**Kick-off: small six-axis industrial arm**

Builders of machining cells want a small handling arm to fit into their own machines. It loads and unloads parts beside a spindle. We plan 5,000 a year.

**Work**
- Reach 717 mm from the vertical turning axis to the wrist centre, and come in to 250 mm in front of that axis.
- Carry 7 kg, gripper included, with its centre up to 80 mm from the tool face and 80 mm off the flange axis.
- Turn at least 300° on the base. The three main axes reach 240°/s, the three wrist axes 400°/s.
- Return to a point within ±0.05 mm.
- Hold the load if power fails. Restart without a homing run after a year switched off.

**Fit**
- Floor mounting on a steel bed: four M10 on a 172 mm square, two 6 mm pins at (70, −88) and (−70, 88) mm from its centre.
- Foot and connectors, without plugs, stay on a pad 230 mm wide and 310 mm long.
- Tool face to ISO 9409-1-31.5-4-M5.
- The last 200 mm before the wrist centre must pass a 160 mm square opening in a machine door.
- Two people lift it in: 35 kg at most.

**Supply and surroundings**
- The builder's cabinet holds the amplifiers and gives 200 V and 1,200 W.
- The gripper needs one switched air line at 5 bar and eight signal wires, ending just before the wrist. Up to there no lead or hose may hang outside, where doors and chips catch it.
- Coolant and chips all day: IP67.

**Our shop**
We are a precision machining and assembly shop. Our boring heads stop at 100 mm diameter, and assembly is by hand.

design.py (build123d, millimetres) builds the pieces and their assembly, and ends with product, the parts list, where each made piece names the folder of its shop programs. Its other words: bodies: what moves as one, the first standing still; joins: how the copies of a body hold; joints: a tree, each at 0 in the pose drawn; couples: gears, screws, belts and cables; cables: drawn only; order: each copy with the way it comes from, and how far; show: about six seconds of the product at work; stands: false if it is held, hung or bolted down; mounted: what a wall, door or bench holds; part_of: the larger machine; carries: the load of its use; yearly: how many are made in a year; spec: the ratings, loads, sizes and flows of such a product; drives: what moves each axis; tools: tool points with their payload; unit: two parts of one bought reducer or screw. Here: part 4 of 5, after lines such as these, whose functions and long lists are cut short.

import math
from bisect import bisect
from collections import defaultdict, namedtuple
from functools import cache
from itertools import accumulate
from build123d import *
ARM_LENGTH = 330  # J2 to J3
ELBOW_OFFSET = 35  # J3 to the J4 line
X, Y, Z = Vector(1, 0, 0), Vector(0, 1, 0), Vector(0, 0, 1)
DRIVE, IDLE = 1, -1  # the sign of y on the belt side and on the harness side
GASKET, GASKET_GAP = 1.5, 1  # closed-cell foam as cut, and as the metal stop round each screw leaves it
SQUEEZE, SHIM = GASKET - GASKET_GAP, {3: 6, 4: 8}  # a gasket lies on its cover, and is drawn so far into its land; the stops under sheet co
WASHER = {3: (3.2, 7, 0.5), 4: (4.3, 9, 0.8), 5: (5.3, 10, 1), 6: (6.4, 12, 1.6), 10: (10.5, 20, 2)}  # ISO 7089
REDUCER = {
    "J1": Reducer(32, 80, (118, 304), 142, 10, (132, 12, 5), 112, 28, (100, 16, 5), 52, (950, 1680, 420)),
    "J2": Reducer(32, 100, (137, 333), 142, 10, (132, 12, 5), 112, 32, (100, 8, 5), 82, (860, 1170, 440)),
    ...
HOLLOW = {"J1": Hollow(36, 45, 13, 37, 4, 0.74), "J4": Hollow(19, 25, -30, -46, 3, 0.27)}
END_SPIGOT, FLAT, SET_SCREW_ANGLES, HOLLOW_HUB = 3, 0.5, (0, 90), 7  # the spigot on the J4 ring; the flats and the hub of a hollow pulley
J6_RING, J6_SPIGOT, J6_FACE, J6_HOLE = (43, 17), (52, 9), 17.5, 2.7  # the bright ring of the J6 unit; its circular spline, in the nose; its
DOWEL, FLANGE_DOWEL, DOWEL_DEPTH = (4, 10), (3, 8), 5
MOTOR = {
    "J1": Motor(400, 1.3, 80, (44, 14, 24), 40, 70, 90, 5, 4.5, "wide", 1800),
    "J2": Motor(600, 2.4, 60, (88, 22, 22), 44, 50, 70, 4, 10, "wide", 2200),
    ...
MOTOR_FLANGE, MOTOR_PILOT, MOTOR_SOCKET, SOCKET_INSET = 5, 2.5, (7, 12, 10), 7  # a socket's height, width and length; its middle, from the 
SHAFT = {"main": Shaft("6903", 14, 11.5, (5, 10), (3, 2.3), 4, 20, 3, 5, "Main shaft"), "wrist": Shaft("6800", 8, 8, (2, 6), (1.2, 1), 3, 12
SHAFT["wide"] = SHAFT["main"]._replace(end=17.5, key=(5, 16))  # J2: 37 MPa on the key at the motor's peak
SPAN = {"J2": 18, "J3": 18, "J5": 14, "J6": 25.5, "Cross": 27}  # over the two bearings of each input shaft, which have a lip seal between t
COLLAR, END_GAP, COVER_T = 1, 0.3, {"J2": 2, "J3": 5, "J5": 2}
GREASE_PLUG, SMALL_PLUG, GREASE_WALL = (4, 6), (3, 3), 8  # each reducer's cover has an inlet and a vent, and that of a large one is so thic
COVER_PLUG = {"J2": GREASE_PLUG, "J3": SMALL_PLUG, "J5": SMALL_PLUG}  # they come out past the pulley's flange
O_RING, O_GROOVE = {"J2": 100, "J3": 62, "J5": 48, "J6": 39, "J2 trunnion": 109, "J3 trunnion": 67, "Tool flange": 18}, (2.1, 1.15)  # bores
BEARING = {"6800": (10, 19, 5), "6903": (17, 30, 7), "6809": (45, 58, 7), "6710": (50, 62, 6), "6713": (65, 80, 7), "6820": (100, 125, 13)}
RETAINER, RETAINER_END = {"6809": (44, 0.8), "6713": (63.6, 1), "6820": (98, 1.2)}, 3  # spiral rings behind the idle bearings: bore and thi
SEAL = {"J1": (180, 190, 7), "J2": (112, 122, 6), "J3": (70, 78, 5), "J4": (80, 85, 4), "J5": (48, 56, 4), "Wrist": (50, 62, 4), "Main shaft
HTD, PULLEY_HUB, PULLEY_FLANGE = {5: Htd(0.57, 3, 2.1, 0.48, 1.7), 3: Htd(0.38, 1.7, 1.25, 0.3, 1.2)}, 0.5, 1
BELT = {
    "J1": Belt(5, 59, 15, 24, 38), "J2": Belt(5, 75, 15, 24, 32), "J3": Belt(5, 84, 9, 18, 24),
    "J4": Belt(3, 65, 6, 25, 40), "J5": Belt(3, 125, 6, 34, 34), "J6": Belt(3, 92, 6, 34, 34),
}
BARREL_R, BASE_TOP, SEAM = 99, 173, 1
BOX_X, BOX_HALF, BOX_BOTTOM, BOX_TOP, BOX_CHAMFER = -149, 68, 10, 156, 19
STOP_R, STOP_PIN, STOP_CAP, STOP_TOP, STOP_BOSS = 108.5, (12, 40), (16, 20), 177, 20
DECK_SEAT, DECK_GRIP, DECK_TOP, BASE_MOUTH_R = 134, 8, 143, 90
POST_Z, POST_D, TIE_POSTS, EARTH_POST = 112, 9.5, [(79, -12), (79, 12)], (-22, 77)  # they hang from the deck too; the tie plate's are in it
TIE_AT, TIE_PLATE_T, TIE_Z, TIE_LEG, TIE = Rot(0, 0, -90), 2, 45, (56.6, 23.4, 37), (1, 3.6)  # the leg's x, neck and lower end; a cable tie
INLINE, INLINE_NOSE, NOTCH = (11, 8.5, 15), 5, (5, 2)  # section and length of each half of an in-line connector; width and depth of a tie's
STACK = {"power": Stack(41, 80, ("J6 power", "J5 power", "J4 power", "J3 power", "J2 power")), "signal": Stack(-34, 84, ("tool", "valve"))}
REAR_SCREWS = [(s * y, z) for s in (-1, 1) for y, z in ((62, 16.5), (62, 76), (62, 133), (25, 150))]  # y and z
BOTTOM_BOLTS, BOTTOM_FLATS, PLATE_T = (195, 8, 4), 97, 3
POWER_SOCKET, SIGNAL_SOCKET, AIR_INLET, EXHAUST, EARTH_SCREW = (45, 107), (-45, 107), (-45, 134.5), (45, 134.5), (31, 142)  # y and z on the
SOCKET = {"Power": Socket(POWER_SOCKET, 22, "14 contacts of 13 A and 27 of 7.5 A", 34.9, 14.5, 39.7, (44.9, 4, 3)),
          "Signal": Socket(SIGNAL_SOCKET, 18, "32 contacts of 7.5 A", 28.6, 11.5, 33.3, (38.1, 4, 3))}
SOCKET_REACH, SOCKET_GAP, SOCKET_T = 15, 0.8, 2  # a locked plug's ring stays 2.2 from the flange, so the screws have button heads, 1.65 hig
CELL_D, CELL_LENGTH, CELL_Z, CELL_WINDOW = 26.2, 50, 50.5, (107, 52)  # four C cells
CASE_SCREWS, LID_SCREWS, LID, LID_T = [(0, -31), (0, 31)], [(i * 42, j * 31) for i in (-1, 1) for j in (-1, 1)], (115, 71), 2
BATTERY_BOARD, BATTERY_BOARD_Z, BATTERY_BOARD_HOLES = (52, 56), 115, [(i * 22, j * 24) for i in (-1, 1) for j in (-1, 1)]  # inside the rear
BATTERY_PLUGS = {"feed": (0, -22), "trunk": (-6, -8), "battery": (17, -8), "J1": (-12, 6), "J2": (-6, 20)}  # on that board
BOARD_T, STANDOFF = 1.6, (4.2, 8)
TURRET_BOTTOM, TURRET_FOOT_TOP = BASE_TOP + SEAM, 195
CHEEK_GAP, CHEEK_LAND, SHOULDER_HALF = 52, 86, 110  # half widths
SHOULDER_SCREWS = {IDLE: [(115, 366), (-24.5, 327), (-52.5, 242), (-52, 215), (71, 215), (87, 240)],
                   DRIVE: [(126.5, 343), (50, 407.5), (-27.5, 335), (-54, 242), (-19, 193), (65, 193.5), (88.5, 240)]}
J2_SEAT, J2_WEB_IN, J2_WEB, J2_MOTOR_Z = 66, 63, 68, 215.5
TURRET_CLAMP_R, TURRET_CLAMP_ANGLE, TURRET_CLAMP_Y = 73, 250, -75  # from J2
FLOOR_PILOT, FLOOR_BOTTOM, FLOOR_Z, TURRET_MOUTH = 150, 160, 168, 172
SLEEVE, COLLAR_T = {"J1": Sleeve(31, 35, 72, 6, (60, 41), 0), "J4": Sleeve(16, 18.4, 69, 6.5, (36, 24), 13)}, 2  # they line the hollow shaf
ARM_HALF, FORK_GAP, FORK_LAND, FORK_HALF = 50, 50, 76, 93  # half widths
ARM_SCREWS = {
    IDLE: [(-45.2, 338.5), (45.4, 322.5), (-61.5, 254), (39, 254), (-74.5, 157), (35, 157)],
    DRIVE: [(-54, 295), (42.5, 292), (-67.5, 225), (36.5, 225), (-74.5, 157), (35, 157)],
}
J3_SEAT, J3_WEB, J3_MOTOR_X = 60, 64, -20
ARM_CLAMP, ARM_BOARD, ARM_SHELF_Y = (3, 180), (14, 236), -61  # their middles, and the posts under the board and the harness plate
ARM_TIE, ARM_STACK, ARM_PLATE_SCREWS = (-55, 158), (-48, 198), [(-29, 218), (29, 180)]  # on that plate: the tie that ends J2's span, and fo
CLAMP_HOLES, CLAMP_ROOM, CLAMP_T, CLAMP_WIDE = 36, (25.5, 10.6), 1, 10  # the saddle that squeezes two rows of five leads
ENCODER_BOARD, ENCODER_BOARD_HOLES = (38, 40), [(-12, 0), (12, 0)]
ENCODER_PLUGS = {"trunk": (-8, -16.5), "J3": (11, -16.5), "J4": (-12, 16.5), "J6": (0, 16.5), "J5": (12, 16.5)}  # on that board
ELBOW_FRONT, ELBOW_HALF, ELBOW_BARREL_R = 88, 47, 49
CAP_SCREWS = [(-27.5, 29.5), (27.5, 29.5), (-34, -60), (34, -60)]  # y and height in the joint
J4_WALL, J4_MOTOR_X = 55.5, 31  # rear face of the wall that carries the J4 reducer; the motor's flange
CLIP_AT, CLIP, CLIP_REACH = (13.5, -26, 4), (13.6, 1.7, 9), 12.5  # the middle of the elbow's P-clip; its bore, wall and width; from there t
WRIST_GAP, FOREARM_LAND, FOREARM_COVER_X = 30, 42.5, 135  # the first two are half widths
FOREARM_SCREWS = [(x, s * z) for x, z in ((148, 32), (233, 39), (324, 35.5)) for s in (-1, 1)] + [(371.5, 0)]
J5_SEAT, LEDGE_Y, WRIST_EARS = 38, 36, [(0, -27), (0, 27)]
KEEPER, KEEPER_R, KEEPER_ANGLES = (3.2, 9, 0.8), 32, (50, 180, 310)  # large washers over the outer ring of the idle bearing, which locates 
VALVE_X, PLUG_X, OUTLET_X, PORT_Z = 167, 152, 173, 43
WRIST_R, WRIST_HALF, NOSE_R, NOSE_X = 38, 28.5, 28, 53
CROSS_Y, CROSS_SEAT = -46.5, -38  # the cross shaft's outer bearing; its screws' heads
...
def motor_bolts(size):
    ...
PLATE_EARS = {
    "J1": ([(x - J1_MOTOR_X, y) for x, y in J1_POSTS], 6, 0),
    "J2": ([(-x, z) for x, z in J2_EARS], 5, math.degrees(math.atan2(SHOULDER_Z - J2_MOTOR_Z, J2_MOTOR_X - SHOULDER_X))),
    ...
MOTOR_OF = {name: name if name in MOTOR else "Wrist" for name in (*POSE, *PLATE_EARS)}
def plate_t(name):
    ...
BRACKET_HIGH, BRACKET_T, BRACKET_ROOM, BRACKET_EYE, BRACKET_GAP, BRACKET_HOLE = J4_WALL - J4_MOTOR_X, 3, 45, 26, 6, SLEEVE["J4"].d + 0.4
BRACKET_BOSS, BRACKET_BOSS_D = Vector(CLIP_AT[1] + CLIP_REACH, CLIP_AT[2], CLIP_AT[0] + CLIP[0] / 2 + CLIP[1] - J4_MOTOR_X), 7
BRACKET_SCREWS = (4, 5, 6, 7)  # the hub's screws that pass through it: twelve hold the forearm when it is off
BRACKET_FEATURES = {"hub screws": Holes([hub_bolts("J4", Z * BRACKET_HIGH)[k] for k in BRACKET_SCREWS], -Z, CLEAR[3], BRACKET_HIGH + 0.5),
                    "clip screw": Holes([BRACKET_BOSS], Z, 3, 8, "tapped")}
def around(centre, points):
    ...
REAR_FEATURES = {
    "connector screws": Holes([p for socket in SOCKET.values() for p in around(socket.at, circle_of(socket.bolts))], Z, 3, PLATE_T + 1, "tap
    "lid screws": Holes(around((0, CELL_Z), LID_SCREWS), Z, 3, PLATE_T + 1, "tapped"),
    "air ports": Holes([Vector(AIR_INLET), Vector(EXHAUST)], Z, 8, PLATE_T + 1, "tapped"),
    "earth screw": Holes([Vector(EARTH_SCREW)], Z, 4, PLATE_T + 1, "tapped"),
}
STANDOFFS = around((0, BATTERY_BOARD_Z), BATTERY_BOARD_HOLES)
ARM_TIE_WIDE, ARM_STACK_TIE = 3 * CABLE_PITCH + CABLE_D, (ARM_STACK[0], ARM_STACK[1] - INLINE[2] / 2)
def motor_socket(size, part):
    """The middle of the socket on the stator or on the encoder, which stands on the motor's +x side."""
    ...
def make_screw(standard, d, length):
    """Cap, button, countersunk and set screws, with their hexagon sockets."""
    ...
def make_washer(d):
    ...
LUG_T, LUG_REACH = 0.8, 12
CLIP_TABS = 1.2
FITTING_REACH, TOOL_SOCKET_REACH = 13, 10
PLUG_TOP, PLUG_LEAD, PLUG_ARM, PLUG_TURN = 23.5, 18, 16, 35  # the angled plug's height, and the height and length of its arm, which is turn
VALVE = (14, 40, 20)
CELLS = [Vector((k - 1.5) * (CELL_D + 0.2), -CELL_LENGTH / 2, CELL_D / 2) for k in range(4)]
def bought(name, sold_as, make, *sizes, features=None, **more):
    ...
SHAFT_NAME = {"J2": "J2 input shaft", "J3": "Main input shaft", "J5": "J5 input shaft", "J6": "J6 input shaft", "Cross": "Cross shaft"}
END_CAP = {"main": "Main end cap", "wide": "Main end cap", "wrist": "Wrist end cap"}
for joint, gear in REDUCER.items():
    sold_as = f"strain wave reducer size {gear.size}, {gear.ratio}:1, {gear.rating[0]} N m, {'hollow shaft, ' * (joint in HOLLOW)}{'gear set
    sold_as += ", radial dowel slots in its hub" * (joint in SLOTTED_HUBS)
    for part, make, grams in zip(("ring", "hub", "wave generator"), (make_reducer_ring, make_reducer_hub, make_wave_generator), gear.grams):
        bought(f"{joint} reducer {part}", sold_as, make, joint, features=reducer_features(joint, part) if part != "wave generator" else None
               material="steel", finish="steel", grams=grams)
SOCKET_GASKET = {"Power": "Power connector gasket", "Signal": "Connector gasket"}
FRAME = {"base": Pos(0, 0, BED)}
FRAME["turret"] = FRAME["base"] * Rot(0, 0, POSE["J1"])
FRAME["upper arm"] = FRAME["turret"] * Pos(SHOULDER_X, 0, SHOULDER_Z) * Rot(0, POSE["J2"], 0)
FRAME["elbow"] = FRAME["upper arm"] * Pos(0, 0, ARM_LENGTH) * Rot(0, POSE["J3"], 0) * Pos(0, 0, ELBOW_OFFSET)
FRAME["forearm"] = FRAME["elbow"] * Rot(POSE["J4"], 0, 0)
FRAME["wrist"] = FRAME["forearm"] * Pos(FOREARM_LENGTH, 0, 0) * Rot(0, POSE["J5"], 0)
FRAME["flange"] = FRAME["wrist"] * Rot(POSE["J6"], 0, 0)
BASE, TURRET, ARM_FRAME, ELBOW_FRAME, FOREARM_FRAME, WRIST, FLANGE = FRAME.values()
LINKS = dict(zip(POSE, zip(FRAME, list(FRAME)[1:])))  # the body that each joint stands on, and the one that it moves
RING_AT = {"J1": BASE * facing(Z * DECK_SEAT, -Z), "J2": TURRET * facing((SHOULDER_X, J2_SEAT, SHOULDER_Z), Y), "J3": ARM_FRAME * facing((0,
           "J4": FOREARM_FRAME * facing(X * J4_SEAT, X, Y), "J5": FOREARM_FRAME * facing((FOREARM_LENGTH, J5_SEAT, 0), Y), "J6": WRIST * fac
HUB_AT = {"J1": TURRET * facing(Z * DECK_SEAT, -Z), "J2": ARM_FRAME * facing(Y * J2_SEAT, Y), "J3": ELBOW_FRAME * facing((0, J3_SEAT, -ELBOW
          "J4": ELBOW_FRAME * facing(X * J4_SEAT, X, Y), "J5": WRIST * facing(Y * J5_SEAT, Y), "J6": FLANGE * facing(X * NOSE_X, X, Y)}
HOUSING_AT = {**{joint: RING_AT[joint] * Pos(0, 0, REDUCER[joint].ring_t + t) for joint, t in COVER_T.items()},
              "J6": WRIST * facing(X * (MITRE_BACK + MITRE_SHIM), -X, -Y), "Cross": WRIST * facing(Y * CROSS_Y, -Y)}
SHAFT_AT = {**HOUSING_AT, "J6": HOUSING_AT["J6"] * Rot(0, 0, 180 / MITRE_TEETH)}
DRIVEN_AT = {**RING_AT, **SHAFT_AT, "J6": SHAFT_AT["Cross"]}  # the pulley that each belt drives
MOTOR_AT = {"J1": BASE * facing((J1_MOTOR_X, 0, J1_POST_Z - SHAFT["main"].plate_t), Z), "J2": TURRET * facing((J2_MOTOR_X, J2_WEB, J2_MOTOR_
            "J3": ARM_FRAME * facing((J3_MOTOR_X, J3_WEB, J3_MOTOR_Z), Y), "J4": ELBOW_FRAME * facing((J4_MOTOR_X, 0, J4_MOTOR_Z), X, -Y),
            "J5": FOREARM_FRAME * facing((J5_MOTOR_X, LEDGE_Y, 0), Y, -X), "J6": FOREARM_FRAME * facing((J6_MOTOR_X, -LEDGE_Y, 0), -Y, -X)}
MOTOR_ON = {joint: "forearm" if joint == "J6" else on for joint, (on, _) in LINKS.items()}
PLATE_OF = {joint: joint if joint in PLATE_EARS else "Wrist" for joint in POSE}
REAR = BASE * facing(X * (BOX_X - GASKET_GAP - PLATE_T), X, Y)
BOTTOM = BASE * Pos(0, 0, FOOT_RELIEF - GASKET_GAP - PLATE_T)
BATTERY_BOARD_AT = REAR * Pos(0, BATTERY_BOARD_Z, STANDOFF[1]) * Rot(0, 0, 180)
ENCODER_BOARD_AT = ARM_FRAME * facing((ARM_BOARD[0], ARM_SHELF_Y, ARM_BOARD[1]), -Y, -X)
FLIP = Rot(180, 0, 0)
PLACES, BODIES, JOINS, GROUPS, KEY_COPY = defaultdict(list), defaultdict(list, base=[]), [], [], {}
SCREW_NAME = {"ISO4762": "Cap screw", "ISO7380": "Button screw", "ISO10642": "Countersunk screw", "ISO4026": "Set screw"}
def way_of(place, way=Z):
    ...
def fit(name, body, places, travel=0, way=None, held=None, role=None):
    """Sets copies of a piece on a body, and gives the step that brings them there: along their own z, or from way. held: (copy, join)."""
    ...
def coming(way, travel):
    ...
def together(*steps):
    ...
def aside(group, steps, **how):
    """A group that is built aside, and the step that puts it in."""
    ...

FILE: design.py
def spots(frame, points, z=0):
    return [frame * Pos(x, y, z) for x, y, *_ in points]


def screws(d, length, body, places, standard="ISO4762", name=None, **more):
    """Those of the reducers are of class 12.9. Screws come coated with a locking compound, which also seals the threads that go through a wall; it isn't listed as a join"""
    name = name or f"{SCREW_NAME[standard]} M{d}x{length}"
    bought(name, f"{standard} M{d}x{length}", make_screw, standard, d, length, finish="blackened steel", **more)
    return fit(name, body, places, length + 2)


def washer_screws(d, length, body, places, **more):
    bought(f"Washer M{d}", f"ISO7089 M{d}", make_washer, d)
    return [fit(f"Washer M{d}", body, places, 6), screws(d, length, body, [place * Pos(0, 0, WASHER[d][2]) for place in places], **more)]


def ball_bearing(bearing, place, travel, housing, shaft):
    """Both rings. housing and shaft are each a body and the copy that the ring is pressed to, or None where it slides."""
    rings = [fit(f"Bearing {bearing} {ring} ring", body, place, travel, held=copy and (copy, "press")) for ring, (body, copy) in (("outer", housing), ("inner", shaft))]
    return together(*rings)


def end_cap(name, kind, body, place):
    shaft = SHAFT[kind]
    return [fit(name, body, place, 15), screws(shaft.thread, 2 * shaft.thread + 2, body, place * Pos(0, 0, shaft.cap_t), "ISO10642")]


def pulley(joint, end, body, place, travel=25):
    return fit(pulley_of(joint, end)[0], body, place, travel, role=f"{body} pulley")


def grease_plugs(body, places, copy, size=GREASE_PLUG):
    """They are set flush in thread sealant, which locks them."""
    step = screws(*size, body, places, "ISO4026")
    JOINS.extend([plug, copy, "glue"] for plug in step["put"])
    return step


def o_ring(name, body, place, travel, way=None):
    return fit(f"{name} O-ring", body, place, travel, way)


def retainer(bearing, body, place):
    """A spiral ring is wound into its groove."""
    return {**fit(f"Retaining ring {BEARING[bearing][0]}", body, place), "in_place": "wound"}


def cartridge(name, body, shaft_body):
    """A housing with its seal and two bearings, its shaft, and the shaft's shim and keys. The gear-side bearing is first pressed onto the bare shaft, up to its collar.
    A stepped ram on collar and outer ring then presses both in, while the anvil backs the housing and the other bearing's inner ring, so no force goes through the balls."""
    kind, at, seat = SHAFT_OF[name], SHAFT_AT[name], HOUSING_AT[name]
    bearing, t = SHAFT[kind].bearing, BEARING[SHAFT[kind].bearing][2]
    housing, shaft = fit(f"{name} shaft housing", body, seat), fit(SHAFT_NAME[name], shaft_body, at)
    ends = (body, housing["put"][0]), (shaft_body, shaft["put"][0])
    steps = [housing, fit(f"{SHAFT[kind].seal} lip seal", body, seat * Pos(0, 0, -t - 0.5) * FLIP, -20, held=(housing["put"][0], "press")),
             ball_bearing(bearing, at * Pos(0, 0, -t), 15, *ends),
             aside(f"{name} shaft with bearing", [shaft, ball_bearing(bearing, at * Pos(0, 0, -SPAN[name]), 50, *ends)], **coming(way_of(at), -50))]
    if name in ("J6", "Cross"):
        steps.append(fit("Mitre shim", shaft_body, at if name == "J6" else gear_end(name), 15))
    steps.append(fit(f"{kind.capitalize()} key", shaft_body, [at * place for place in key_places(name)], 8, held=(shaft["put"][0], "press")))
    if ports := housing_features(name).get("grease ports"):
        steps.append(grease_plugs(body, spots(seat, ports.points), housing["put"][0], COVER_PLUG[name]))
    return steps


def gear_end(name):
    """The frame of what is keyed on the shaft's inner end."""
    return SHAFT_AT[name] * Pos(0, 0, -SPAN[name] - COLLAR) * FLIP


def reducer(joint):
    on, moves = LINKS[joint]
    ring_on, hub_on = (moves, on) if joint == "J4" else (on, moves)
    return together(fit(f"{joint} reducer ring", ring_on, RING_AT[joint]), fit(f"{joint} reducer hub", hub_on, HUB_AT[joint]),
                    fit(f"{joint} reducer wave generator", f"{joint} input", RING_AT[joint] if joint in HOLLOW else gear_end(joint)))


def hollow_gear(joint, travel):
    shaft, body = HOLLOW[joint], f"{joint} input"
    at = RING_AT[joint] * Pos(0, 0, shaft.end) * (FLIP if shaft.end > 0 else Location())
    set_screws = [at * Rot(0, 0, a) * facing((shaft.d / 2 - FLAT + 4, 0, HOLLOW_HUB / 2), X, Z) for a in SET_SCREW_ANGLES]
    return aside(f"{joint} gear", [reducer(joint), pulley(joint, "input", body, at, -30), *(screws(shaft.set_screw, 4, body, place, "ISO4026") for place in set_screws)],
                 **coming(way_of(RING_AT[joint]), travel))


def gear(joint):
    """A reducer with its O-ring and input shaft, and the pulley or mitre gear on that shaft."""
    on, body, kind, at = LINKS[joint][0], f"{joint} input", SHAFT_OF[joint], SHAFT_AT[joint]
    groove = O_GROOVE[1] / 2 - J6_SPIGOT[1] if joint == "J6" else REDUCER[joint].ring_t - O_GROOVE[1] / 2
    steps = [reducer(joint), o_ring(joint, on, RING_AT[joint] * Pos(0, 0, groove), 10, way_of(at)),
             aside(f"{joint} input shaft", cartridge(joint, on, body), **coming(way_of(at), 45)),
             *end_cap(END_CAP[kind], kind, body, gear_end(joint) * Pos(0, 0, SHAFT[kind].end))]
    steps += mitre_gear(body, at) if joint == "J6" else [pulley(joint, "input", body, at)]
    return aside(f"{joint} gear", steps, **coming(way_of(RING_AT[joint]), 80))


def mitre_gear(body, shoulder):
    place = shoulder * Pos(0, 0, MITRE_SHIM)
    return [fit("Mitre gear", body, place, 20, role=f"{body} gear"), *end_cap("Wrist end cap", "wrist", body, place * Pos(0, 0, SHAFT["wrist"].end))]


def ring_screws(joint, length):
    """Those of J1 come down through the deck into the ring; the others go through the ring into their link."""
    gear, body = REDUCER[joint], "forearm" if joint == "J4" else LINKS[joint][0]
    heads = {"J1": Pos(0, 0, -DECK_GRIP) * FLIP, "J4": FLIP}.get(joint, Pos(0, 0, gear.ring_t + COVER_T.get(joint, 0)))
    return screws(gear.ring_bolts[2], length, body, spots(RING_AT[joint] * heads, ring_bolts(joint)))


def hub_face(joint, wall=0):
    """The hub's face, or the far side of the wall that lies on it, looking away from the reducer."""
    return HUB_AT[joint] * Pos(0, 0, -REDUCER[joint].hub_reach - wall) * FLIP


def hub_screws(joint, body, wall, length):
    return screws(REDUCER[joint].hub_bolts[2], length, body, spots(hub_face(joint, wall), hub_bolts(joint)))


def dowel(joint, body, piece):
    return fit("Dowel", body, spots(hub_face(joint), hub_dowels(joint), DOWEL_DEPTH - DOWEL[1]), -12, held=(f"{piece}-1", "press"))


def idle_seal(joint, body, piece, bearing):
    return fit(f"{joint} lip seal", body, idle_face(joint) * Pos(0, 0, -BEARING[bearing][2] - SEAL[joint][2]), 35, held=(f"{piece}-1", "press"))


def lip_seals(joint, body, piece, bearing):
    """The seal under the reducer's ring, and the one behind the bearing in the other cheek."""
    return [fit(f"{joint} lip seal", body, RING_AT[joint] * Pos(0, 0, -SEAL[joint][2]), 35, held=(f"{piece}-1", "press")), idle_seal(joint, body, piece, bearing)]


def bumpers(body, piece):
    return [fit("Bumper", body, FRAME[body] * place, 15, held=(f"{piece}-1", "glue")) for place in bumper_places(body)]


IDLE_Y = {"J2": J2_IDLE_FACE - J2_SEAT, "J3": J3_IDLE_FACE - J3_SEAT, "J5": -FOREARM_LAND - J5_SEAT}


def idle_face(joint):
    return RING_AT[joint] * Pos(0, 0, IDLE_Y[joint]) * FLIP


def trunnion(joint):
    """The cross roller bearing locates the link, so the idle bearing is held on the trunnion only: it is pressed on and ringed on the bench. It then slides into
    its greased seat and centres the trunnion, whose screws are tightened last, after the joint has been swung through its range."""
    (on, moves), (bearing, _), end, name = LINKS[joint], TRUNNION_END[joint], trunnion_length(joint), f"{joint} trunnion"
    at, holes, (seal, ring) = HUB_AT[joint] * Pos(0, 0, IDLE_Y[joint] + end - RETAINER_END) * FLIP, trunnion_features(joint)["screws"], trunnion_grooves(joint)
    return [aside(name, [fit(name, moves, at), o_ring(name, moves, at * Pos(0, 0, (seal.low + seal.high) / 2), -10),
                         ball_bearing(bearing, idle_face(joint) * Pos(0, 0, -BEARING[bearing][2]), 35, (on, None), (moves, f"{name}-1")),
                         retainer(bearing, moves, at * Pos(0, 0, ring.low))], **coming(way_of(at), 50)),
            screws(TRUNNION[joint][2][2], TRUNNION_SCREW[joint], moves, spots(at, holes.points, end - holes.counter[1]))]


def belt_on(joint, travel=25):
    at, way, belt = MOTOR_AT[joint], way_of(MOTOR_AT[joint]), BELT[joint]
    span, high = DRIVEN_AT[joint].position - at.position, MOTOR[MOTOR_OF[joint]].shoulder + (PULLEY_HUB + PULLEY_FLANGE + SHAFT[SHAFT_OF[joint]].end - belt.width) / 2
    return fit(f"{joint} belt", MOTOR_ON[joint], facing(at.position + way * high, way, span - way * span.dot(way)), travel)


def timing_belt(joint):
    """An endless belt slides on along the pulleys' axes while the motor stands slack in its slots. Their caps follow."""
    kind, belt, body = SHAFT_OF[joint], BELT[joint], "cross shaft" if joint == "J6" else f"{joint} input"
    capped = [(belt.motor_teeth, f"{joint} rotor", MOTOR_AT[joint] * Pos(0, 0, MOTOR[MOTOR_OF[joint]].shoulder)), *[(belt.input_teeth, body, DRIVEN_AT[joint])] * (joint not in HOLLOW)]
    return [belt_on(joint), *(step for teeth, on, place in capped for step in end_cap(f"Pulley cap {teeth}T", kind, on, place * Pos(0, 0, SHAFT[kind].end)))]


def motor_unit(joint, **how):
    """A motor on its plate, with its pulley. That of J1 brings its belt with it."""
    size, body, at, kind = MOTOR_OF[joint], MOTOR_ON[joint], MOTOR_AT[joint], SHAFT_OF[joint]
    shoulder = at * Pos(0, 0, MOTOR[size].shoulder)
    parts = [fit(f"{size} motor {part}", f"{joint} rotor" if part == "rotor" else body, at, role=f"{joint} {part}") for part in ("stator", "rotor", "brake", "encoder")]
    steps = [together(*parts), fit(f"{PLATE_OF[joint]} motor plate", body, at, 40),
             screws(MOTOR[size].thread, MOTOR_FLANGE + plate_t(joint), body, [place * FLIP for place in spots(at, circle_of(motor_bolts(size)), -MOTOR_FLANGE)]),
             pulley(joint, "motor", f"{joint} rotor", shoulder)]
    if joint in HOLLOW:
        steps += timing_belt(joint) if joint == "J1" else end_cap(END_CAP[kind], kind, f"{joint} rotor", shoulder * Pos(0, 0, SHAFT[kind].end))
    return aside(f"{joint} motor", steps, **(how or coming(way_of(at), 170)))


def plate_screws(joint, length, z, turn=Location()):
    ears, thread, _ = PLATE_EARS[PLATE_OF[joint]]
    return washer_screws(thread, length, MOTOR_ON[joint], [place * turn for place in spots(MOTOR_AT[joint], ears, z)])


def harness_clamp(body, place, length):
    saddle = fit("Harness clamp", body, place, 25)
    return [{**fit("Harness wrap", body, place, held=(saddle["put"][0], "clamp")), "in_place": "wound"}, saddle,
            screws(3, length, body, [place * foot * Pos(0, 0, CLAMP_T) for foot in CLAMP_FEET])]


def cable_tie(name, body, place, copy):
    return {**fit(name, body, place, held=(copy, "tie")), "in_place": "tied"}


def connectors(body, leads, tie, place, plate):
    """In-line connectors side by side on a plate, and the tie that lies in their sockets' grooves."""
    pairs = [together(*(fit(f"In-line {'power' if 'power' in lead else 'signal'} {half}", body, FRAME[body] * INLINE_AT[body][lead], 20, way_of(place, X))
                        for half in ("socket", "plug"))) for lead in leads]
    return [*pairs, cable_tie(tie, body, place, plate)]


def motor_tie(joint):
    z = motor_socket(joint, "stator").Z + MOTOR_SOCKET[2] / 2 + TIE[1]
    return cable_tie(f"{joint} motor tie", MOTOR_ON[joint], MOTOR_AT[joint] * Pos(0, 0, z), KEY_COPY[f"{joint} stator"])


def earth_lug(place):
    return fit("Earth lug", "base", place, 10)


def sealed_plate(name, place, gasket, gasket_at, d, rings):
    """A sheet cover with its gasket and shim rings, which are stuck to it. Their z looks away from it."""
    held = (f"{name}-1", "glue")
    return [fit(name, "base", place), fit(gasket, "base", gasket_at, 20, way_of(rings[0]), held), fit(f"Shim ring {d}", "base", rings, 6, held=held)]


def side_cover(name, gasket, body, frame, side, land, points, seat, thread, length):
    """A cover with its gasket stuck on, and its screws, on one side of a link."""
    way, shell = way_of(frame, Y * side), fit(name, body, frame)
    foam = fit(f"{gasket} gasket", body, frame * facing(Y * (side * land + (GASKET_GAP if side > 0 else SQUEEZE)), -Y), 30, -way, (shell["put"][0], "glue"))
    return [aside(shell["put"][0].lower(), [shell, foam], **coming(way, 40)), screws(thread, length, body, [frame * facing(p, Y * side) for p in on_side(points, side * seat)])]


def on_rear(points, z=0):
    return [place * FLIP for place in spots(REAR, points, z)]


HOLDER_AT = REAR * Pos(0, CELL_Z, PLATE_T)
PORT_AT = {x: FOREARM_FRAME * Pos(x, 0, PORT_Z) for x in (PLUG_X, OUTLET_X)}
PLUG_AT = PORT_AT[PLUG_X] * Pos(0, 0, 2.5) * Rot(0, 0, PLUG_TURN)
VALVE_AT = FOREARM_FRAME * facing((VALVE_X, LEDGE_Y, 0), Y)
TOOL_AT = HUB_AT["J6"] * Pos(0, 0, J6_FACE)
EARTH_LUGS = [BASE * facing((*EARTH_POST, POST_Z), -Z, -X), REAR * facing((*EARTH_SCREW, PLATE_T), Z, -Y)]  # on the base and on the rear plate
BRACKET_AT, J4_MOTOR_LIFT = ELBOW_FRAME * facing(X * J4_MOTOR_X, X, Y), 10
ARM_PLATE_Y = ARM_SHELF_Y - PLATE_T
ARM_CLAMP_AT = facing((ARM_CLAMP[0], ARM_PLATE_Y, ARM_CLAMP[1]), -Y)
ARM_TIE_AT, ARM_STACK_TIE_AT = (ARM_FRAME * facing(p, Z, -Y) for p in on_side([ARM_TIE, ARM_STACK_TIE], ARM_PLATE_Y))
INLINE_AT = {  # each looks from its socket to its plug
    "base": {lead: facing((x, INLINE[0] / 2 - TIE_LEG[0], z + (k - (len(leads) - 1) / 2) * INLINE[1]), X * -x, Y) for x, z, leads in STACK.values() for k, lead in enumerate(leads)},
    "upper arm": {lead: facing((ARM_STACK[0] + side * INLINE[0] / 2, ARM_PLATE_Y - (layer + 0.5) * INLINE[1], ARM_STACK[1]), Z, X * side)
                  for layer, pair in enumerate((("J5 power", "J6 power"), ("tool", "valve"))) for side, lead in zip((-1, 1), pair)},
}
KEEPERS = [FOREARM_FRAME * facing(p, -Y) for p in FOREARM_FEATURES["bearing keeper screws"].points]
# Flange sealant goes between the metal faces of floor, reducers and shaft housings; it isn't drawn
# In service, the boards, the cells, the valve, the belts and the motors come out by a cover or plate. The J1 motor follows the tie plate, and its screws take an angled key
# through the connector box.
# The harness is three looms that are tested on the bench: the rear plate's tails, the main loom from the tie plate up, and the wrist loom, which gets its plug housings
# after it is threaded through the J4 sleeve and stays with the forearm. The J1 and J4 belts run round the last two. To change one, its loom is unplugged at the tie or
# harness plate and at the board, the air tube is pulled from its fitting, and the belt is slipped over the free ends. The forearm comes off in the same way.
ORDER = [
    # J1
    fit("Base", "base", BASE),
    fit("Stop pin", "base", BASE * Pos(-STOP_R, 0, STOP_TOP - STOP_PIN[1]), 30, held=("Base-1", "press")),
    fit("Stop cap", "base", BASE * Pos(-STOP_R, 0, STOP_SEAT), 30, held=("Stop pin-1", "press")),
    fit("J1 lip seal", "base", BASE * Pos(0, 0, BASE_TOP) * FLIP, -15, held=("Base-1", "press")),
    hollow_gear("J1", 180),
    ring_screws("J1", 16),
    aside("floor", [fit("Turret floor", "turret", TURRET), dowel("J1", "turret", "Turret floor"),
                    fit("J1 sleeve", "turret", TURRET * SLEEVE_IN["J1"], -15, held=("Turret floor-1", "press"))], **coming(Z, 90)),
    hub_screws("J1", "turret", FLOOR_Z - J1_HUB_Z, 16),
    aside("turret", [fit("Turret", "turret", TURRET), *lip_seals("J2", "turret", "Turret", "6820"), *bumpers("turret", "Turret"),
                     fit("Dowel", "turret", TURRET * Pos(FLOOR_DOWEL + Z * (TURRET_BOTTOM + DOWEL_DEPTH - DOWEL[1])), -12, held=("Turret-1", "press"))], **coming(Z, 30)),
    screws(6, 25, "turret", [TURRET * facing(p + Z * FLOOR_BOTTOM, -Z) for p in FLOOR_BOLTS]),
    motor_unit("J1", path=[(0, 0, -25), (21, 0, 0), (0, 0, -4), (11, 0, 0), (0, 0, -110)]),
    *plate_screws("J1", 16, 0, FLIP),
    # J2
    motor_unit("J2"),
    *plate_screws("J2", 16, plate_t("J2")),
    aside("upper arm", [fit("Upper arm", "upper arm", ARM_FRAME), *lip_seals("J3", "upper arm", "Upper arm", "6713"), dowel("J2", "upper arm", "Upper arm"),
                        *bumpers("upper arm", "Upper arm"), motor_unit("J3"), *plate_screws("J3", 14, plate_t("J3"))], **coming(way_of(ARM_FRAME), 170)),
    gear("J2"),
    ring_screws("J2", 22),
    hub_screws("J2", "upper arm", J2_HUB_WALL, 20),
    *trunnion("J2"),
    *timing_belt("J2"),
    # J3
    aside("elbow", [fit("Elbow housing", "elbow", ELBOW_FRAME), fit("J4 lip seal", "elbow", ELBOW_FRAME * facing(X * ELBOW_FRONT, -X, Y), -15, held=("Elbow housing-1", "press")),
                    dowel("J3", "elbow", "Elbow housing"), dowel("J4", "elbow", "Elbow housing")], **coming(way_of(ARM_FRAME), 130)),
    gear("J3"),
    ring_screws("J3", 20),
    hub_screws("J3", "elbow", J3_HUB_WALL, 12),

    *trunnion("J3"),
    *timing_belt("J3"),
    # J4
    aside("forearm", [fit("Forearm", "forearm", FOREARM_FRAME), idle_seal("J5", "forearm", "Forearm", "6809"),
                      fit("J4 sleeve", "forearm", FOREARM_FRAME * SLEEVE_IN["J4"], -30, held=("Forearm-1", "press")),
                      hollow_gear("J4", -75), ring_screws("J4", 14)], **coming(way_of(FOREARM_FRAME, X), 75)),
    screws(3, 12, "elbow", [BRACKET_AT * Pos(p) * FLIP for k, p in enumerate(hub_bolts("J4", Z * BRACKET_HIGH)) if k not in BRACKET_SCREWS]),
    # The belt is hung on the hollow pulley in the empty elbow, where the posts keep its loop long. The motor goes in high, sinks into the loop and is drawn down in its slots;
    # the mesh is seen, and the tension measured by the note of a free run, over the top of the motor.
    belt_on("J4", -110),
    motor_unit("J4", path=[tuple(way_of(ELBOW_FRAME, way)) for way in (Z * J4_MOTOR_LIFT, X * -130)]),
    *plate_screws("J4", 10, 0, FLIP),
    fit("J4 bracket", "elbow", BRACKET_AT, -110),
    screws(3, 40, "elbow", [place * FLIP for place in spots(BRACKET_AT, BRACKET_FEATURES["hub screws"].points)]),
    # J5 and J6. The 6710 is pressed into the wrist by its outer ring. Its inner ring floats: the J5 ring's greased journal slides into it by hand, and the 6809 locates the wrist.
    aside("wrist", [fit("Wrist body", "wrist", WRIST), dowel("J5", "wrist", "Wrist body"),
                    ball_bearing("6710", WRIST * facing(Y * WRIST_SHOULDER_Y, Y), 20, ("wrist", "Wrist body-1"), ("forearm", None)),
                    fit("Wrist lip seal", "wrist", WRIST * facing(Y * WRIST_HALF, -Y), -15, held=("Wrist body-1", "press")),
                    *(grease_plugs("wrist", WRIST * facing(port.points[0] + port.way * 0.5, -port.way), "Wrist body-1") for name, port in WRIST_FEATURES.items() if "plug" in name),
                    gear("J6"), ring_screws("J6", 20), o_ring("Tool flange", "flange", TOOL_AT * Pos(0, 0, -O_GROOVE[1] / 2), 10),
                    aside("tool flange", [fit("Tool flange", "flange", TOOL_AT), grease_plugs("flange", TOOL_AT * Pos(TOOL_FEATURES["grease port"].points[0]), "Tool flange-1"),
                                          fit("Flange dowel", "flange", spots(TOOL_AT, hub_dowels("J6"), DOWEL_DEPTH - FLANGE_DOWEL[1]), -12, held=("Tool flange-1", "press"))],
                          **coming(way_of(TOOL_AT), 15)),
                    screws(3, 12, "flange", spots(TOOL_AT, hub_bolts("J6"), TOOL_T - TOOL_FEATURES["hub screws"].counter[1]))], **coming(way_of(FOREARM_FRAME, X), 100)),
    gear("J5"),
    ring_screws("J5", 14),
    aside("cross shaft", [*cartridge("Cross", "wrist", "cross shaft"), *mitre_gear("cross shaft", gear_end("Cross"))], **coming(way_of(SHAFT_AT["Cross"]), 60)),
    screws(4, 60, "wrist", spots(SHAFT_AT["Cross"], hub_bolts("J5"), CROSS_Y - CROSS_SEAT)),
    ball_bearing("6809", idle_face("J5") * Pos(0, 0, -BEARING["6809"][2]), 30, ("forearm", "Forearm-1"), ("wrist", "Cross shaft housing-1")),
    retainer("6809", "wrist", SHAFT_AT["Cross"] * Pos(0, 0, CROSS_GROOVE.low)),
    fit("Keeper washer", "forearm", KEEPERS, 6),
    screws(3, 8, "forearm", [place * Pos(0, 0, KEEPER[2]) for place in KEEPERS]),
    pulley("J6", "input", "cross shaft", SHAFT_AT["Cross"]),
    *(step for joint in ("J5", "J6") for step in (motor_unit(joint), *plate_screws(joint, 10, plate_t("Wrist")), *timing_belt(joint))),
    # valve, tool connector, clamps and boards
    fit("Valve", "forearm", VALVE_AT, 40),
    screws(3, 10, "forearm", spots(VALVE_AT, WRIST_EARS, 3)),
    fit("Air fitting", "forearm", PORT_AT[OUTLET_X], 20),
    fit("Tool socket", "forearm", PORT_AT[PLUG_X], 20),
    together(fit("Tool plug", "forearm", PLUG_AT, 15), fit("Plug boot", "forearm", PLUG_AT * facing((PLUG_ARM, 0, PLUG_LEAD), X, Z))),
    aside("tie plate", [fit("Tie plate", "base", BASE * TIE_AT),
                        *(step for kind, stack in STACK.items() for step in connectors(
                            "base", stack.leads, f"{kind.capitalize()} stack tie", BASE * facing((stack_tie_x(stack), -TIE_LEG[0], stack.z), X, Y), "Tie plate-1"))], **coming(-Z, 130)),
    screws(4, 10, "base", [place * FLIP for place in spots(BASE * TIE_AT, TIE_POSTS, POST_Z - TIE_PLATE_T)]),
    cable_tie("J1 cable tie", "base", BASE * TIE_AT * Pos(0, 0, TIE_Z), "Tie plate-1"),
    earth_lug(EARTH_LUGS[0]),
    *washer_screws(4, 8, "base", [EARTH_LUGS[0] * Pos(0, 0, LUG_T)], name="Earth screw"),
    cable_tie("J4 cable tie", "forearm", FOREARM_FRAME * SLEEVE_IN["J4"] * Pos(0, 0, SLEEVE["J4"].tongue - 5), "J4 sleeve-1"),
    motor_tie("J3"),
    motor_tie("J4"),
    fit("Harness clip", "elbow", BRACKET_AT * facing(BRACKET_BOSS, -Z, -X), 80),
    screws(3, 8, "elbow", BRACKET_AT * facing(BRACKET_BOSS - Z * CLIP_TABS, -Z)),
    *harness_clamp("turret", TURRET * TURRET_CLAMP, 8),
    aside("harness plate", [fit("Harness plate", "upper arm", ARM_FRAME * facing(Y * ARM_SHELF_Y, -Y)),
                            *connectors("upper arm", INLINE_AT["upper arm"], "Arm stack tie", ARM_STACK_TIE_AT, "Harness plate-1")], **coming(way_of(ARM_FRAME, -Y), 40)),
    screws(3, 8, "upper arm", [ARM_FRAME * facing(p, -Y) for p in on_side(ARM_PLATE_SCREWS, ARM_PLATE_Y)]),
    cable_tie("Arm cable tie", "upper arm", ARM_TIE_AT, "Harness plate-1"),
    *harness_clamp("upper arm", ARM_FRAME * ARM_CLAMP_AT, 6),
    fit("Encoder board", "upper arm", ENCODER_BOARD_AT, 25),
    screws(3, 6, "upper arm", spots(ENCODER_BOARD_AT, ENCODER_BOARD_HOLES, BOARD_T)),
    aside("bottom plate", sealed_plate("Bottom plate", BOTTOM, "Bottom gasket", BOTTOM * Pos(0, 0, PLATE_T), 4, spots(BOTTOM, circle_of(BOTTOM_BOLTS), PLATE_T)), **coming(-Z, 30)),
    screws(4, 10, "base", [place * FLIP for place in spots(BOTTOM, circle_of(BOTTOM_BOLTS))], "ISO10642"),
    aside("rear plate", [*sealed_plate("Rear plate", REAR, "Rear gasket", REAR * Pos(0, 0, PLATE_T), 4, spots(REAR, REAR_SCREWS, PLATE_T)),
                         fit("Standoff", "base", spots(REAR, STANDOFFS), -12, held=("Rear plate-1", "press")),
                         fit("Battery holder", "base", HOLDER_AT, 20), screws(3, 8, "base", on_rear(around((0, CELL_Z), CASE_SCREWS)), "ISO10642"),
                         *(fit(SOCKET_GASKET[name], "base", on_rear([socket.at], (1 - SOCKET_GAP) / 2), 10) for name, socket in SOCKET.items()),
                         *(fit(f"{name} connector", "base", on_rear([socket.at], -SOCKET_GAP), 25) for name, socket in SOCKET.items()),
                         screws(3, 6, "base", on_rear(REAR_FEATURES["connector screws"].points, -SOCKET_GAP - SOCKET_T), "ISO7380"),
                         fit("Air fitting", "base", on_rear([AIR_INLET]), 20), fit("Exhaust", "base", on_rear([EXHAUST]), 20),
                         fit("Fitting nut", "base", spots(REAR, [AIR_INLET, EXHAUST], PLATE_T), 15),
                         *washer_screws(4, 8, "base", on_rear([EARTH_SCREW]), name="Earth screw"), earth_lug(EARTH_LUGS[1]), fit("Earth nut", "base", EARTH_LUGS[1] * Pos(0, 0, LUG_T), 10),
                         fit("Battery board", "base", BATTERY_BOARD_AT, 15), screws(3, 6, "base", spots(BATTERY_BOARD_AT, BATTERY_BOARD_HOLES, BOARD_T))], **coming(-X, 50)),
    screws(4, 12, "base", on_rear(REAR_SCREWS), "ISO7380"),
    *(fit("Cell", "base", HOLDER_AT * (facing(p, Y) if k % 2 else facing(p + Y * CELL_LENGTH, -Y)), 40, -X, held=("Battery holder-1", "clamp")) for k, p in enumerate(CELLS)),
    aside("battery lid", sealed_plate("Battery lid", on_rear([(0, CELL_Z)], -GASKET_GAP), "Lid gasket", on_rear([(0, CELL_Z)], SQUEEZE), 3,
                                      spots(REAR, REAR_FEATURES["lid screws"].points, -GASKET_GAP)), **coming(-X, 15)),
    screws(3, 6, "base", on_rear(REAR_FEATURES["lid screws"].points, -GASKET_GAP - LID_T), "ISO7380"),
    # covers
    *side_cover("Shoulder belt cover", "Shoulder belt", "turret", TURRET, DRIVE, CHEEK_LAND, SHOULDER_SCREWS[DRIVE], SHOULDER_SEAT, 4, 12),
    *side_cover("Shoulder harness cover", "Shoulder", "turret", TURRET, IDLE, CHEEK_LAND, SHOULDER_SCREWS[IDLE], SHOULDER_SEAT, 4, 12),
    *side_cover("Arm belt cover", "Arm belt", "upper arm", ARM_FRAME, DRIVE, FORK_LAND, ARM_SCREWS[DRIVE], ARM_SEAT, 3, 20),
    *side_cover("Arm harness cover", "Arm harness", "upper arm", ARM_FRAME, IDLE, FORK_LAND, ARM_SCREWS[IDLE], ARM_SEAT, 3, 20),
    *side_cover("Elbow cap", "Elbow", "elbow", ELBOW_FRAME * CAP, DRIVE, 0, CAP_SCREWS, CAP_SEAT, 3, 12),
    *side_cover("Forearm cover", "Forearm", "forearm", FOREARM_FRAME, DRIVE, FOREARM_LAND, FOREARM_SCREWS, FOREARM_SEAT, 3, 10),
    *side_cover("Forearm cover", "Forearm", "forearm", FOREARM_FRAME * FLIP, DRIVE, FOREARM_LAND, FOREARM_SCREWS, FOREARM_SEAT, 3, 10),
    *({"put": step["put"], "path": [(0, 0, 35), tuple(p)]} for p in FOOT_HOLES
      for step in washer_screws(10, 30, "base", spots(BASE, [p], FOOT_SEAT), name="Foot bolt", hosted=True)),
]

# ================================================================ harness
# Ten leads rise through J1 as a ribbon: (column, row), where row 1 lies toward -y and row -1 toward +y.
RIBBON = {"J2 power": (-2, -1), "J3 power": (-1, -1), "J4 power": (0, -1), "J5 power": (1, -1), "J6 power": (2, -1),
          "J2 encoder": (-2, 1), "trunk": (-1, 1), "air": (0, 1), "tool": (1, 1), "valve": (2, 1)}
# Seven come to the tie in the upper arm, and ten leave under its clamp; row 1 lies toward the cover.
TIED = {"J4 power": (-0.5, -1), "J5 power": (0.5, -1), "J6 power": (1.5, -1), "trunk": (-1.5, 1), "air": (-0.5, 1), "tool": (0.5, 1), "valve": (1.5, 1)}
SADDLE = {"J6 power": (-2, -1), "J5 power": (-1, -1), "J4 power": (0, -1), "J3 encoder": (1, -1), "J4 encoder": (2, -1),
          "valve": (-2, 1), "tool": (-1, 1), "air": (0, 1), "J5 encoder": (1, 1), "J6 encoder": (2, 1)}
# The seven for the forearm close to a round bundle before J3.
BUNDLE = {"air": (-0.5, -1), "J5 encoder": (0.5, -1), "valve": (-1, 0), "tool": (0, 0), "J6 encoder": (1, 0), "J6 power": (-0.5, 1), "J5 power": (0.5, 1)}
PIN_X = BOX_X - GASKET_GAP - PLATE_T - SOCKET_GAP + SOCKET_REACH
LANE_Y, LANE_Z, LANE_FRONT = 52, 72, 72  # the two rows pass on either side of the J1 motor; the power leads cross over in front
ENCODER_D, VALVE_D = 4, 3  # the thinner leads
J1_LOOP = [(-LANE_Y, 14), (70, 14), (70, 54), (0, 54)]  # y and z of its corners, over the bottom plate
J3_LOOP, J3_RUN_Y = [(-69.3, 152), (0, 137), (0, 79), (-83, 162)], -82  # in the hollow of the upper arm; from there the leads run up under the cover
COIL_R, COIL_PITCH, COIL_TURNS, COIL_Z, LAY = 25, 16, 2, 5.5, 20  # J4's slack, round the J4 line behind the clip; the bundle is laid up like a rope, so that its leads share the bends
COIL_END = [(-17, -15, 28.5), (-42, 21, 36.5), (-35.5, 19, -18.5), (-10, -14, 0), (23, 0, 0)]  # it turns in under the cap, and runs forward through its own middle


def on(body, *points):
    return [(body, (FRAME[body] * Pos(Vector(p))).position) for p in points]


def at_motor(joint, *points):
    return [(MOTOR_ON[joint], (MOTOR_AT[joint] * Pos(Vector(p))).position) for p in points]


def at_socket(joint, part, way, lead):
    """The last corner and the end of a lead that comes to a motor's socket from way, in the motor's frame."""
    end = motor_socket(MOTOR_OF[joint], part) - X * (way.Z > 0) + way * (Vector(MOTOR_SOCKET).dot(way * way.dot(X + Y + Z)) / 2)
    return at_motor(joint, end + way * lead, end)


def battery_plug(name, high):
    x, y = BATTERY_PLUGS[name]
    return [("base", (BATTERY_BOARD_AT * Pos(x, y, BOARD_T + z)).position) for z in (6, high)]


def at_lug(place, lead):
    return [("base", (place * Pos(LUG_REACH + k, 0, 2)).position) for k in (lead, 0)]


def encoder_plug(name, lead):
    x, z = (-k for k in ENCODER_PLUGS[name])
    return on("upper arm", *((ARM_BOARD[0] + x, ARM_SHELF_Y - BOARD_T - 2.5, ARM_BOARD[1] + z + math.copysign(2.5 + k, z)) for k in (0, lead)))


def loose(corners):
    """Corners of a span that moves: their bends are as wide as the runs allow."""
    return [(body, point, LOOSE_BEND) for body, point in corners]


def beside(corners, shift, lay=0):
    """The corners of a lead that keeps its place in a bundle, from those of the bundle's middle. The first and the last give only a direction.
    lay: the degrees by which it winds round the middle in each run."""
    out = []
    for (_, a), (body, b), (_, c) in zip(corners, corners[1:], corners[2:]):
        u, v = (b - a).normalized(), (c - b).normalized()
        shift = shift.rotate(Axis((0, 0, 0), u), lay * bool(out))
        shift -= u * (shift.dot(u + v) / u.dot(u + v))
        out.append((body, b + shift))
    return out


def to_inline_socket(body, name, lead):
    return on(body, *((INLINE_AT[body][name] * Pos(0, 0, -INLINE[2] - k)).position for k in (lead, 0)))


def from_inline_plug(body, name):
    return on(body, (INLINE_AT[body][name] * Pos(0, 0, INLINE[2])).position)


def lane_z(name):
    column, row = RIBBON[name]
    return LANE_Z + row * column * (CABLE_PITCH + 0.3)


def tail(name, socket):
    """From a receptacle, along the J1 motor, to the socket on the tie plate."""
    column, row = RIBBON[name]
    y, z, high = math.copysign(LANE_Y - 2, socket[0]), socket[1] + row * column * (CABLE_PITCH + 0.8), lane_z(name)
    run = [(LANE_FRONT, LANE_Y, high)] if row < 0 else [(-64, y, high)]
    lead = LANE_FRONT - STACK["power"].x - INLINE[2] if row < 0 else 4
    return on("base", (PIN_X, y, z), (-126, y, z), (-88 + 1.5 * row * column, y, high), *run) + to_inline_socket("base", name, lead)


def through_j1(name):
    """From its plug or its lane down through the tie, round the slack loop, and up into the sleeve."""
    column, row = RIBBON[name]
    x, v, plugged = column * CABLE_PITCH, row * CABLE_PITCH / 2, INLINE_AT["base"].get(name)
    z = plugged.position.Z if plugged else lane_z(name)
    start = from_inline_plug("base", name) + on("base", (-10.5, v - LANE_Y, z)) * (row > 0) if plugged else []
    first, *loop = beside(on("base", *((x, y, z) for y, z in ((-LANE_Y, TIE_Z), *J1_LOOP, (0, FLOOR_Z)))), Y * v)
    return start + on("base", (x, v - LANE_Y, z)) + [first, *loose(loop)]


def to_turret_clamp(name):
    """Under the J2 motor, up the idle cheek, and under its clamp."""
    column, row = RIBBON[name]
    u, v = column * CABLE_PITCH, row * CABLE_PITCH / 2
    return through_j1(name) + on("turret", (u, -v, 180.7 - v), (u, -67 - v, 180.7 - v),
                                 *((TURRET_CLAMP * Pos(u, along, CLAMP_ROOM[1] / 2 + 0.9 * v)).position for along in (-20, 18 + 6 * (column == -2))))


def to_upper_arm(name):
    """On through the J2 trunnion."""
    column, row = RIBBON[name]
    u, v = column * CABLE_PITCH, row * CABLE_PITCH / 2
    return to_turret_clamp(name) + on("turret", (TURRET_CLAMP * Pos(u, TURRET_CLAMP_R + v, 14 + v)).position) + on("upper arm", (u, -8 - v, v))


def to_arm_tie(name):
    """Up the rear of the upper arm, and through the tie on the harness plate."""
    column, row = TIED[name]
    (x, z), y = ARM_TIE, ARM_PLATE_Y - (CABLE_PITCH + CABLE_D) / 2
    middle = on("upper arm", (x, y, z + 20), (x, y, z + 6), (x, y, z - 13), (-36, -12, 88), (0, -8, 0))
    return to_upper_arm(name) + beside(middle, way_of(ARM_FRAME, Vector(column, -row / 2, 0) * CABLE_PITCH))[::-1]


def in_saddle(name, *heights):
    column, row = SADDLE[name]
    return on("upper arm", *((ARM_CLAMP_AT * Pos(column * CABLE_PITCH, z, CLAMP_ROOM[1] / 2 + 0.45 * row * CABLE_PITCH)).position for z in heights))


def over_to_clamp(name):
    """From its plug, or from beside the connectors, in an arch to the arm's clamp."""
    column, row = SADDLE[name]
    (x, z), y, out = ARM_STACK, ARM_PLATE_Y - INLINE[1] - row * INLINE[1] / 2, column + 2
    x += INLINE[0] * (0.5 - out) if name in INLINE_AT["upper arm"] else -INLINE[0] - 3.5
    start = from_inline_plug("upper arm", name) if name in INLINE_AT["upper arm"] else on("upper arm", (x, y, z - 17))
    top = z + INLINE[2] + 15 + 5 * out
    return start + on("upper arm", (x, y, top), (2.5 * out - 19, y, top)) + in_saddle(name, 14 + out)


def from_encoder_board(name):
    """Down from its plug to the arm's clamp."""
    return encoder_plug(name, 5) + in_saddle(f"{name} encoder", 14)


def j3_loop(name):
    """From the clamp down into the arm, round the slack loop, and back up over the clamp, where its rows have changed places."""
    column, row = SADDLE[name]
    x, z = ARM_CLAMP
    middle = on("upper arm", *((x, y, z) for y, z in ((J3_LOOP[0][0], z), *J3_LOOP, (J3_LOOP[-1][0], z))))
    first, *corners, last = beside(middle, way_of(ARM_FRAME, Vector(column, -row / 2, 0) * CABLE_PITCH))
    return [first, *loose(corners), last]


def to_j4_motor(name, x, z):
    """Beside the bundle, and through the J3 trunnion under it."""
    return j3_loop(name) + on("upper arm", (x, J3_RUN_Y - 5, 205), (x, J3_RUN_Y, ARM_LENGTH + z))


def to_forearm(name):
    """In the bundle through the J3 trunnion, up through the elbow's clip, round the coil, and through the J4 sleeve."""
    column, row = BUNDLE[name]
    (x, y, _), shift, r = CLIP_AT, Vector(column, -0.87 * row, 0) * CABLE_D, COIL_R / math.cos(math.pi / 8)
    turns = [(k + 0.5) * math.pi / 4 for k in range(8 * COIL_TURNS)]
    coil = [(x - COIL_PITCH * k / 8, y + COIL_R - r * math.cos(t), COIL_Z + r * math.sin(t)) for k, t in enumerate(turns)]
    middle = (on("upper arm", (-2, J3_RUN_Y, 200), (-2, J3_RUN_Y, 275), (-2, J3_RUN_Y, ARM_LENGTH + 6)) + on("elbow", (x - 1, y, 4 - ELBOW_OFFSET), *coil, *COIL_END)
              + on("forearm", (124, 0, 0), (150, 0, 0)))
    corners = beside(middle, way_of(ARM_FRAME, shift), LAY)
    spread = on("upper arm", (ARM_CLAMP[0] + SADDLE[name][0] * CABLE_PITCH - 4, J3_RUN_Y - row * CABLE_D, 205))
    return j3_loop(name) + spread + corners[:3] + loose(corners[3:-1]) + corners[-1:]


def cable(corners, d=CABLE_D, finish="black rubber"):
    """A lead along straight runs between corners, which are rounded to its bending radius."""
    points = [corner[1] for corner in corners]
    runs = [b - a for a, b in zip(points, points[1:])]
    ways = [run.normalized() for run in runs]
    halves = [0, *(math.radians(u.get_angle(v)) / 2 for u, v in zip(ways, ways[1:])), 0]
    widest = [0.99 * run.length / max(math.tan(p) + math.tan(q), 0.01) for run, p, q in zip(runs, halves, halves[1:])]
    through = [[corners[0][0], tuple(points[0]), tuple(ways[0])]]
    for k, (body, b, *bend) in enumerate(corners[1:-1]):
        u, v, half, radius = ways[k], ways[k + 1], halves[k + 1], min(max([BEND, *bend]) * d, *widest[k:k + 2])
        arc = [(b - u * radius * math.tan(half), u), (b + v * radius * math.tan(half), v)] if half > 0.03 else [(b, (u + v).normalized())]
        if half > 0.45:
            arc.insert(1, (b + (v - u).normalized() * radius * (1 / math.cos(half) - 1), (u + v).normalized()))
        through += [[body, tuple(p), tuple(way)] for p, way in arc]
    return {"d": d, "finish": finish, "through": [*through, [corners[-1][0], tuple(points[-1]), tuple(ways[-1])]]}


POWER, SIGNAL, AIR = "orange plastic", "green plastic", "blue plastic"
VALVE_REAR, VALVE_INNER = VALVE_X - VALVE[0] / 2, LEDGE_Y - VALVE[2]
# Supply rails, all from the cabinet, which has their fuses, through the two connectors in the rear plate:
#   200 V three-phase from six servo amplifiers: J1 2.6 A (8 A peak) and J2 3.8 A (11 A) on 0.5 mm2 and large contacts, J3 1.6 A (5 A), J4 1.3 A (3.9 A), J5 and J6 0.9 A (2.7 A)
#     on 0.3 mm2 and small contacts, each by its power lead. With the brakes' 12 cores and 8 earths, that fills 14 large and 24 of 27 small contacts, one wire each.
#     The leads of J2 to J6 part on the tie plate, and those of J5 and J6 again on the harness plate, at 12 A contacts; so do the tool and valve leads, at 3 A ones.
#   Protective earth: one wire to the lug on the base, one to the lug on the rear plate, and a core in each power lead to its motor. Its bare flange, its plated plate and
#     the masked seat under that bond the link that it is in; the covers are bonded by their screws and masked stops.
#   24 V 2.5 A from two brake outputs: two more cores in each power lead, 0.3 to 0.4 A a brake. The cabinet's two-channel stop circuit cuts amplifiers and brake outputs.
#   5 V 0.6 A and six serial pairs for the encoders: feed lead to the battery board, from there to J1, J2 and the trunk; the encoder board fans the trunk out to J3 to J6.
#   6 V from four C cells, through the battery board's 100 mA fuse, resistor and diode, keeps the six counts while the cabinet is off (0.3 mA).
#   24 V 1 A from the cabinet's I/O: valve lead to the solenoid (20 mA), tool lead to the socket on the forearm.
#   Air at 0.5 MPa: inlet, valve, outlet on the forearm. The valve exhausts into the links, which breathe out through the check valve in the rear plate.
# The arm has no fan, and no stop button of its own. Every lead is held on both sides of each joint that it crosses, before it comes to a plug, and no span crosses two joints.
# The leads are of torsion cable for 360 degrees a metre each way, and are laid untwisted at the middle of each range. Between their holds they lie loose:
#   J1, 170 degrees: 485 mm from the tie plate, round a loop, to the turret's clamp.
#   J2, 115 degrees: 325 mm from there to the tie on the harness plate, or to the J3 motor's.
#   J3, 137.5 degrees: 450 mm from the clamp on that plate, round a loop, to the elbow's clip or the J4 motor's tie.
#   J4, 190 degrees: 550 mm from that clip, round a coil, to the tie on the sleeve's tongue.
# Each lead ends in a keyed plug; only the in-line ones are drawn
LEADS = {
    "J1 power": (on("base", (PIN_X, 42, 102), (-124, 42, 102), (-80, 44.5, 61)) + at_socket("J1", "stator", Y, 38.5), 5, POWER),
    **{f"{name} tail": (tail(name, POWER_SOCKET), CABLE_D, POWER) for name in STACK["power"].leads},
    "tool tail": (tail("tool", SIGNAL_SOCKET), CABLE_D, "black rubber"),
    "valve tail": (tail("valve", SIGNAL_SOCKET), VALVE_D, "black rubber"),
    "feed": (on("base", (PIN_X, -40, 114), (-122, -40, 114)) + battery_plug("feed", 21.5)[::-1], CABLE_D, SIGNAL),
    "J1 encoder": (battery_plug("J1", 25) + on("base", (-113, 44.5, 66), (-88, 44.5, 33)) + at_socket("J1", "encoder", Y, 38.5), CABLE_D, SIGNAL),
    # main loom
    "J2 power": (to_turret_clamp("J2 power") + on("turret", (-16, -78, 298), (-10, -76, J2_MOTOR_Z)) + at_socket("J2", "stator", -Z, 0)[1:], CABLE_D, POWER),
    "J3 power": (to_upper_arm("J3 power") + on("upper arm", (-40, 4, 60), (0, 36, 110), (12.5, 54, 145)) + at_socket("J3", "stator", Z, 28), CABLE_D, POWER),
    "J4 power": (to_arm_tie("J4 power") + over_to_clamp("J4 power") + to_j4_motor("J4 power", 8, -9) + at_socket("J4", "stator", Z, 20), CABLE_D, POWER),
    **{f"{name} riser": (to_arm_tie(name) + to_inline_socket("upper arm", name, 4), d, finish)
       for name, d, finish in (("J5 power", CABLE_D, POWER), ("J6 power", CABLE_D, POWER), ("tool", CABLE_D, "black rubber"), ("valve", VALVE_D, "black rubber"))},
    "J2 encoder": (battery_plug("J2", 25) + on("base", (-116, -49.65, lane_z("J2 encoder"))) + to_turret_clamp("J2 encoder")
                   + on("turret", (-14, -83, 298), (-2, -82, 238)) + at_socket("J2", "encoder", Y, 16.5), CABLE_D, SIGNAL),
    "trunk": (battery_plug("trunk", 28) + on("base", (-114, -49.65, lane_z("trunk") + 2)) + to_arm_tie("trunk") + on("upper arm", (-68, -72, 185), (-65.5, -72.5, 226), (-40, -72.5, 274))
              + encoder_plug("trunk", 20)[::-1], CABLE_D, SIGNAL),
    "air": (on("base", (REAR.position.X + FITTING_REACH, *AIR_INLET), (-126, *AIR_INLET), (-106, -57, 112), (-96, -57, LANE_Z), (-60, -55, LANE_Z)) + to_arm_tie("air")
            + over_to_clamp("air") + to_forearm("air") + on("forearm", (140, -3, 18), (145, 22, 8), (VALVE_REAR, 22, 8)), 4, AIR),
    "J3 encoder": (encoder_plug("J3", 13) + on("upper arm", (-24, -62, 268), (-20, -57, 236), (4, -57, 208)) + in_saddle("J3 encoder", 14, -26)
                   + at_socket("J3", "encoder", Y, 21), ENCODER_D, SIGNAL),
    "J4 encoder": (from_encoder_board("J4") + to_j4_motor("J4 encoder", 13, -4) + at_motor("J4", (22.5, -6, -25), (22.5, -9, -42), (22.5, -9, -58))
                   + at_socket("J4", "encoder", Z, 0)[1:], ENCODER_D, SIGNAL),

    # wrist loom
    "J5 power": (over_to_clamp("J5 power") + to_forearm("J5 power") + at_socket("J5", "stator", X, 20), CABLE_D, POWER),
    "J6 power": (over_to_clamp("J6 power") + to_forearm("J6 power") + on("forearm", (160, -8, -31)) + at_socket("J6", "stator", Y, 25), CABLE_D, POWER),
    "J5 encoder": (from_encoder_board("J5") + to_forearm("J5 encoder") + on("forearm", (142, 0, 12)) + at_socket("J5", "encoder", X, 20), ENCODER_D, SIGNAL),
    "J6 encoder": (from_encoder_board("J6") + to_forearm("J6 encoder") + on("forearm", (155, 18, 30)) + at_socket("J6", "encoder", -Y, 25), ENCODER_D, SIGNAL),
    "tool": (over_to_clamp("tool") + to_forearm("tool") + on("forearm", (PLUG_X, 0, 10), (PLUG_X, 0, PORT_Z - TOOL_SOCKET_REACH)), CABLE_D, "black rubber"),
    "valve": (over_to_clamp("valve") + to_forearm("valve") + on("forearm", (136, -4, -6), (150, 22, -13), (VALVE_REAR, 22, -13)), VALVE_D, "black rubber"),
    # short leads
    "outlet": (on("forearm", (OUTLET_X - 3, VALVE_INNER, 14), (OUTLET_X, 0, 14), (OUTLET_X, 0, PORT_Z - FITTING_REACH)), 4, AIR),
    "battery": (on("base", (-128, -17, CELL_Z + CELL_LENGTH / 2 + 2.5)) + battery_plug("battery", 15.4)[::-1], 2, "red plastic"),
    "base earth": (on("base", (PIN_X, 57, 102), (-100, 59, 102), (-62, 62, 94)) + at_lug(EARTH_LUGS[0], 10), 2.2, "yellow plastic"),
    "plate earth": (on("base", (PIN_X, 37, 111), (-130, 37, 111), (-130, 17, 112)) + at_lug(EARTH_LUGS[1], 8.2), 2.2, "yellow plastic"),
}
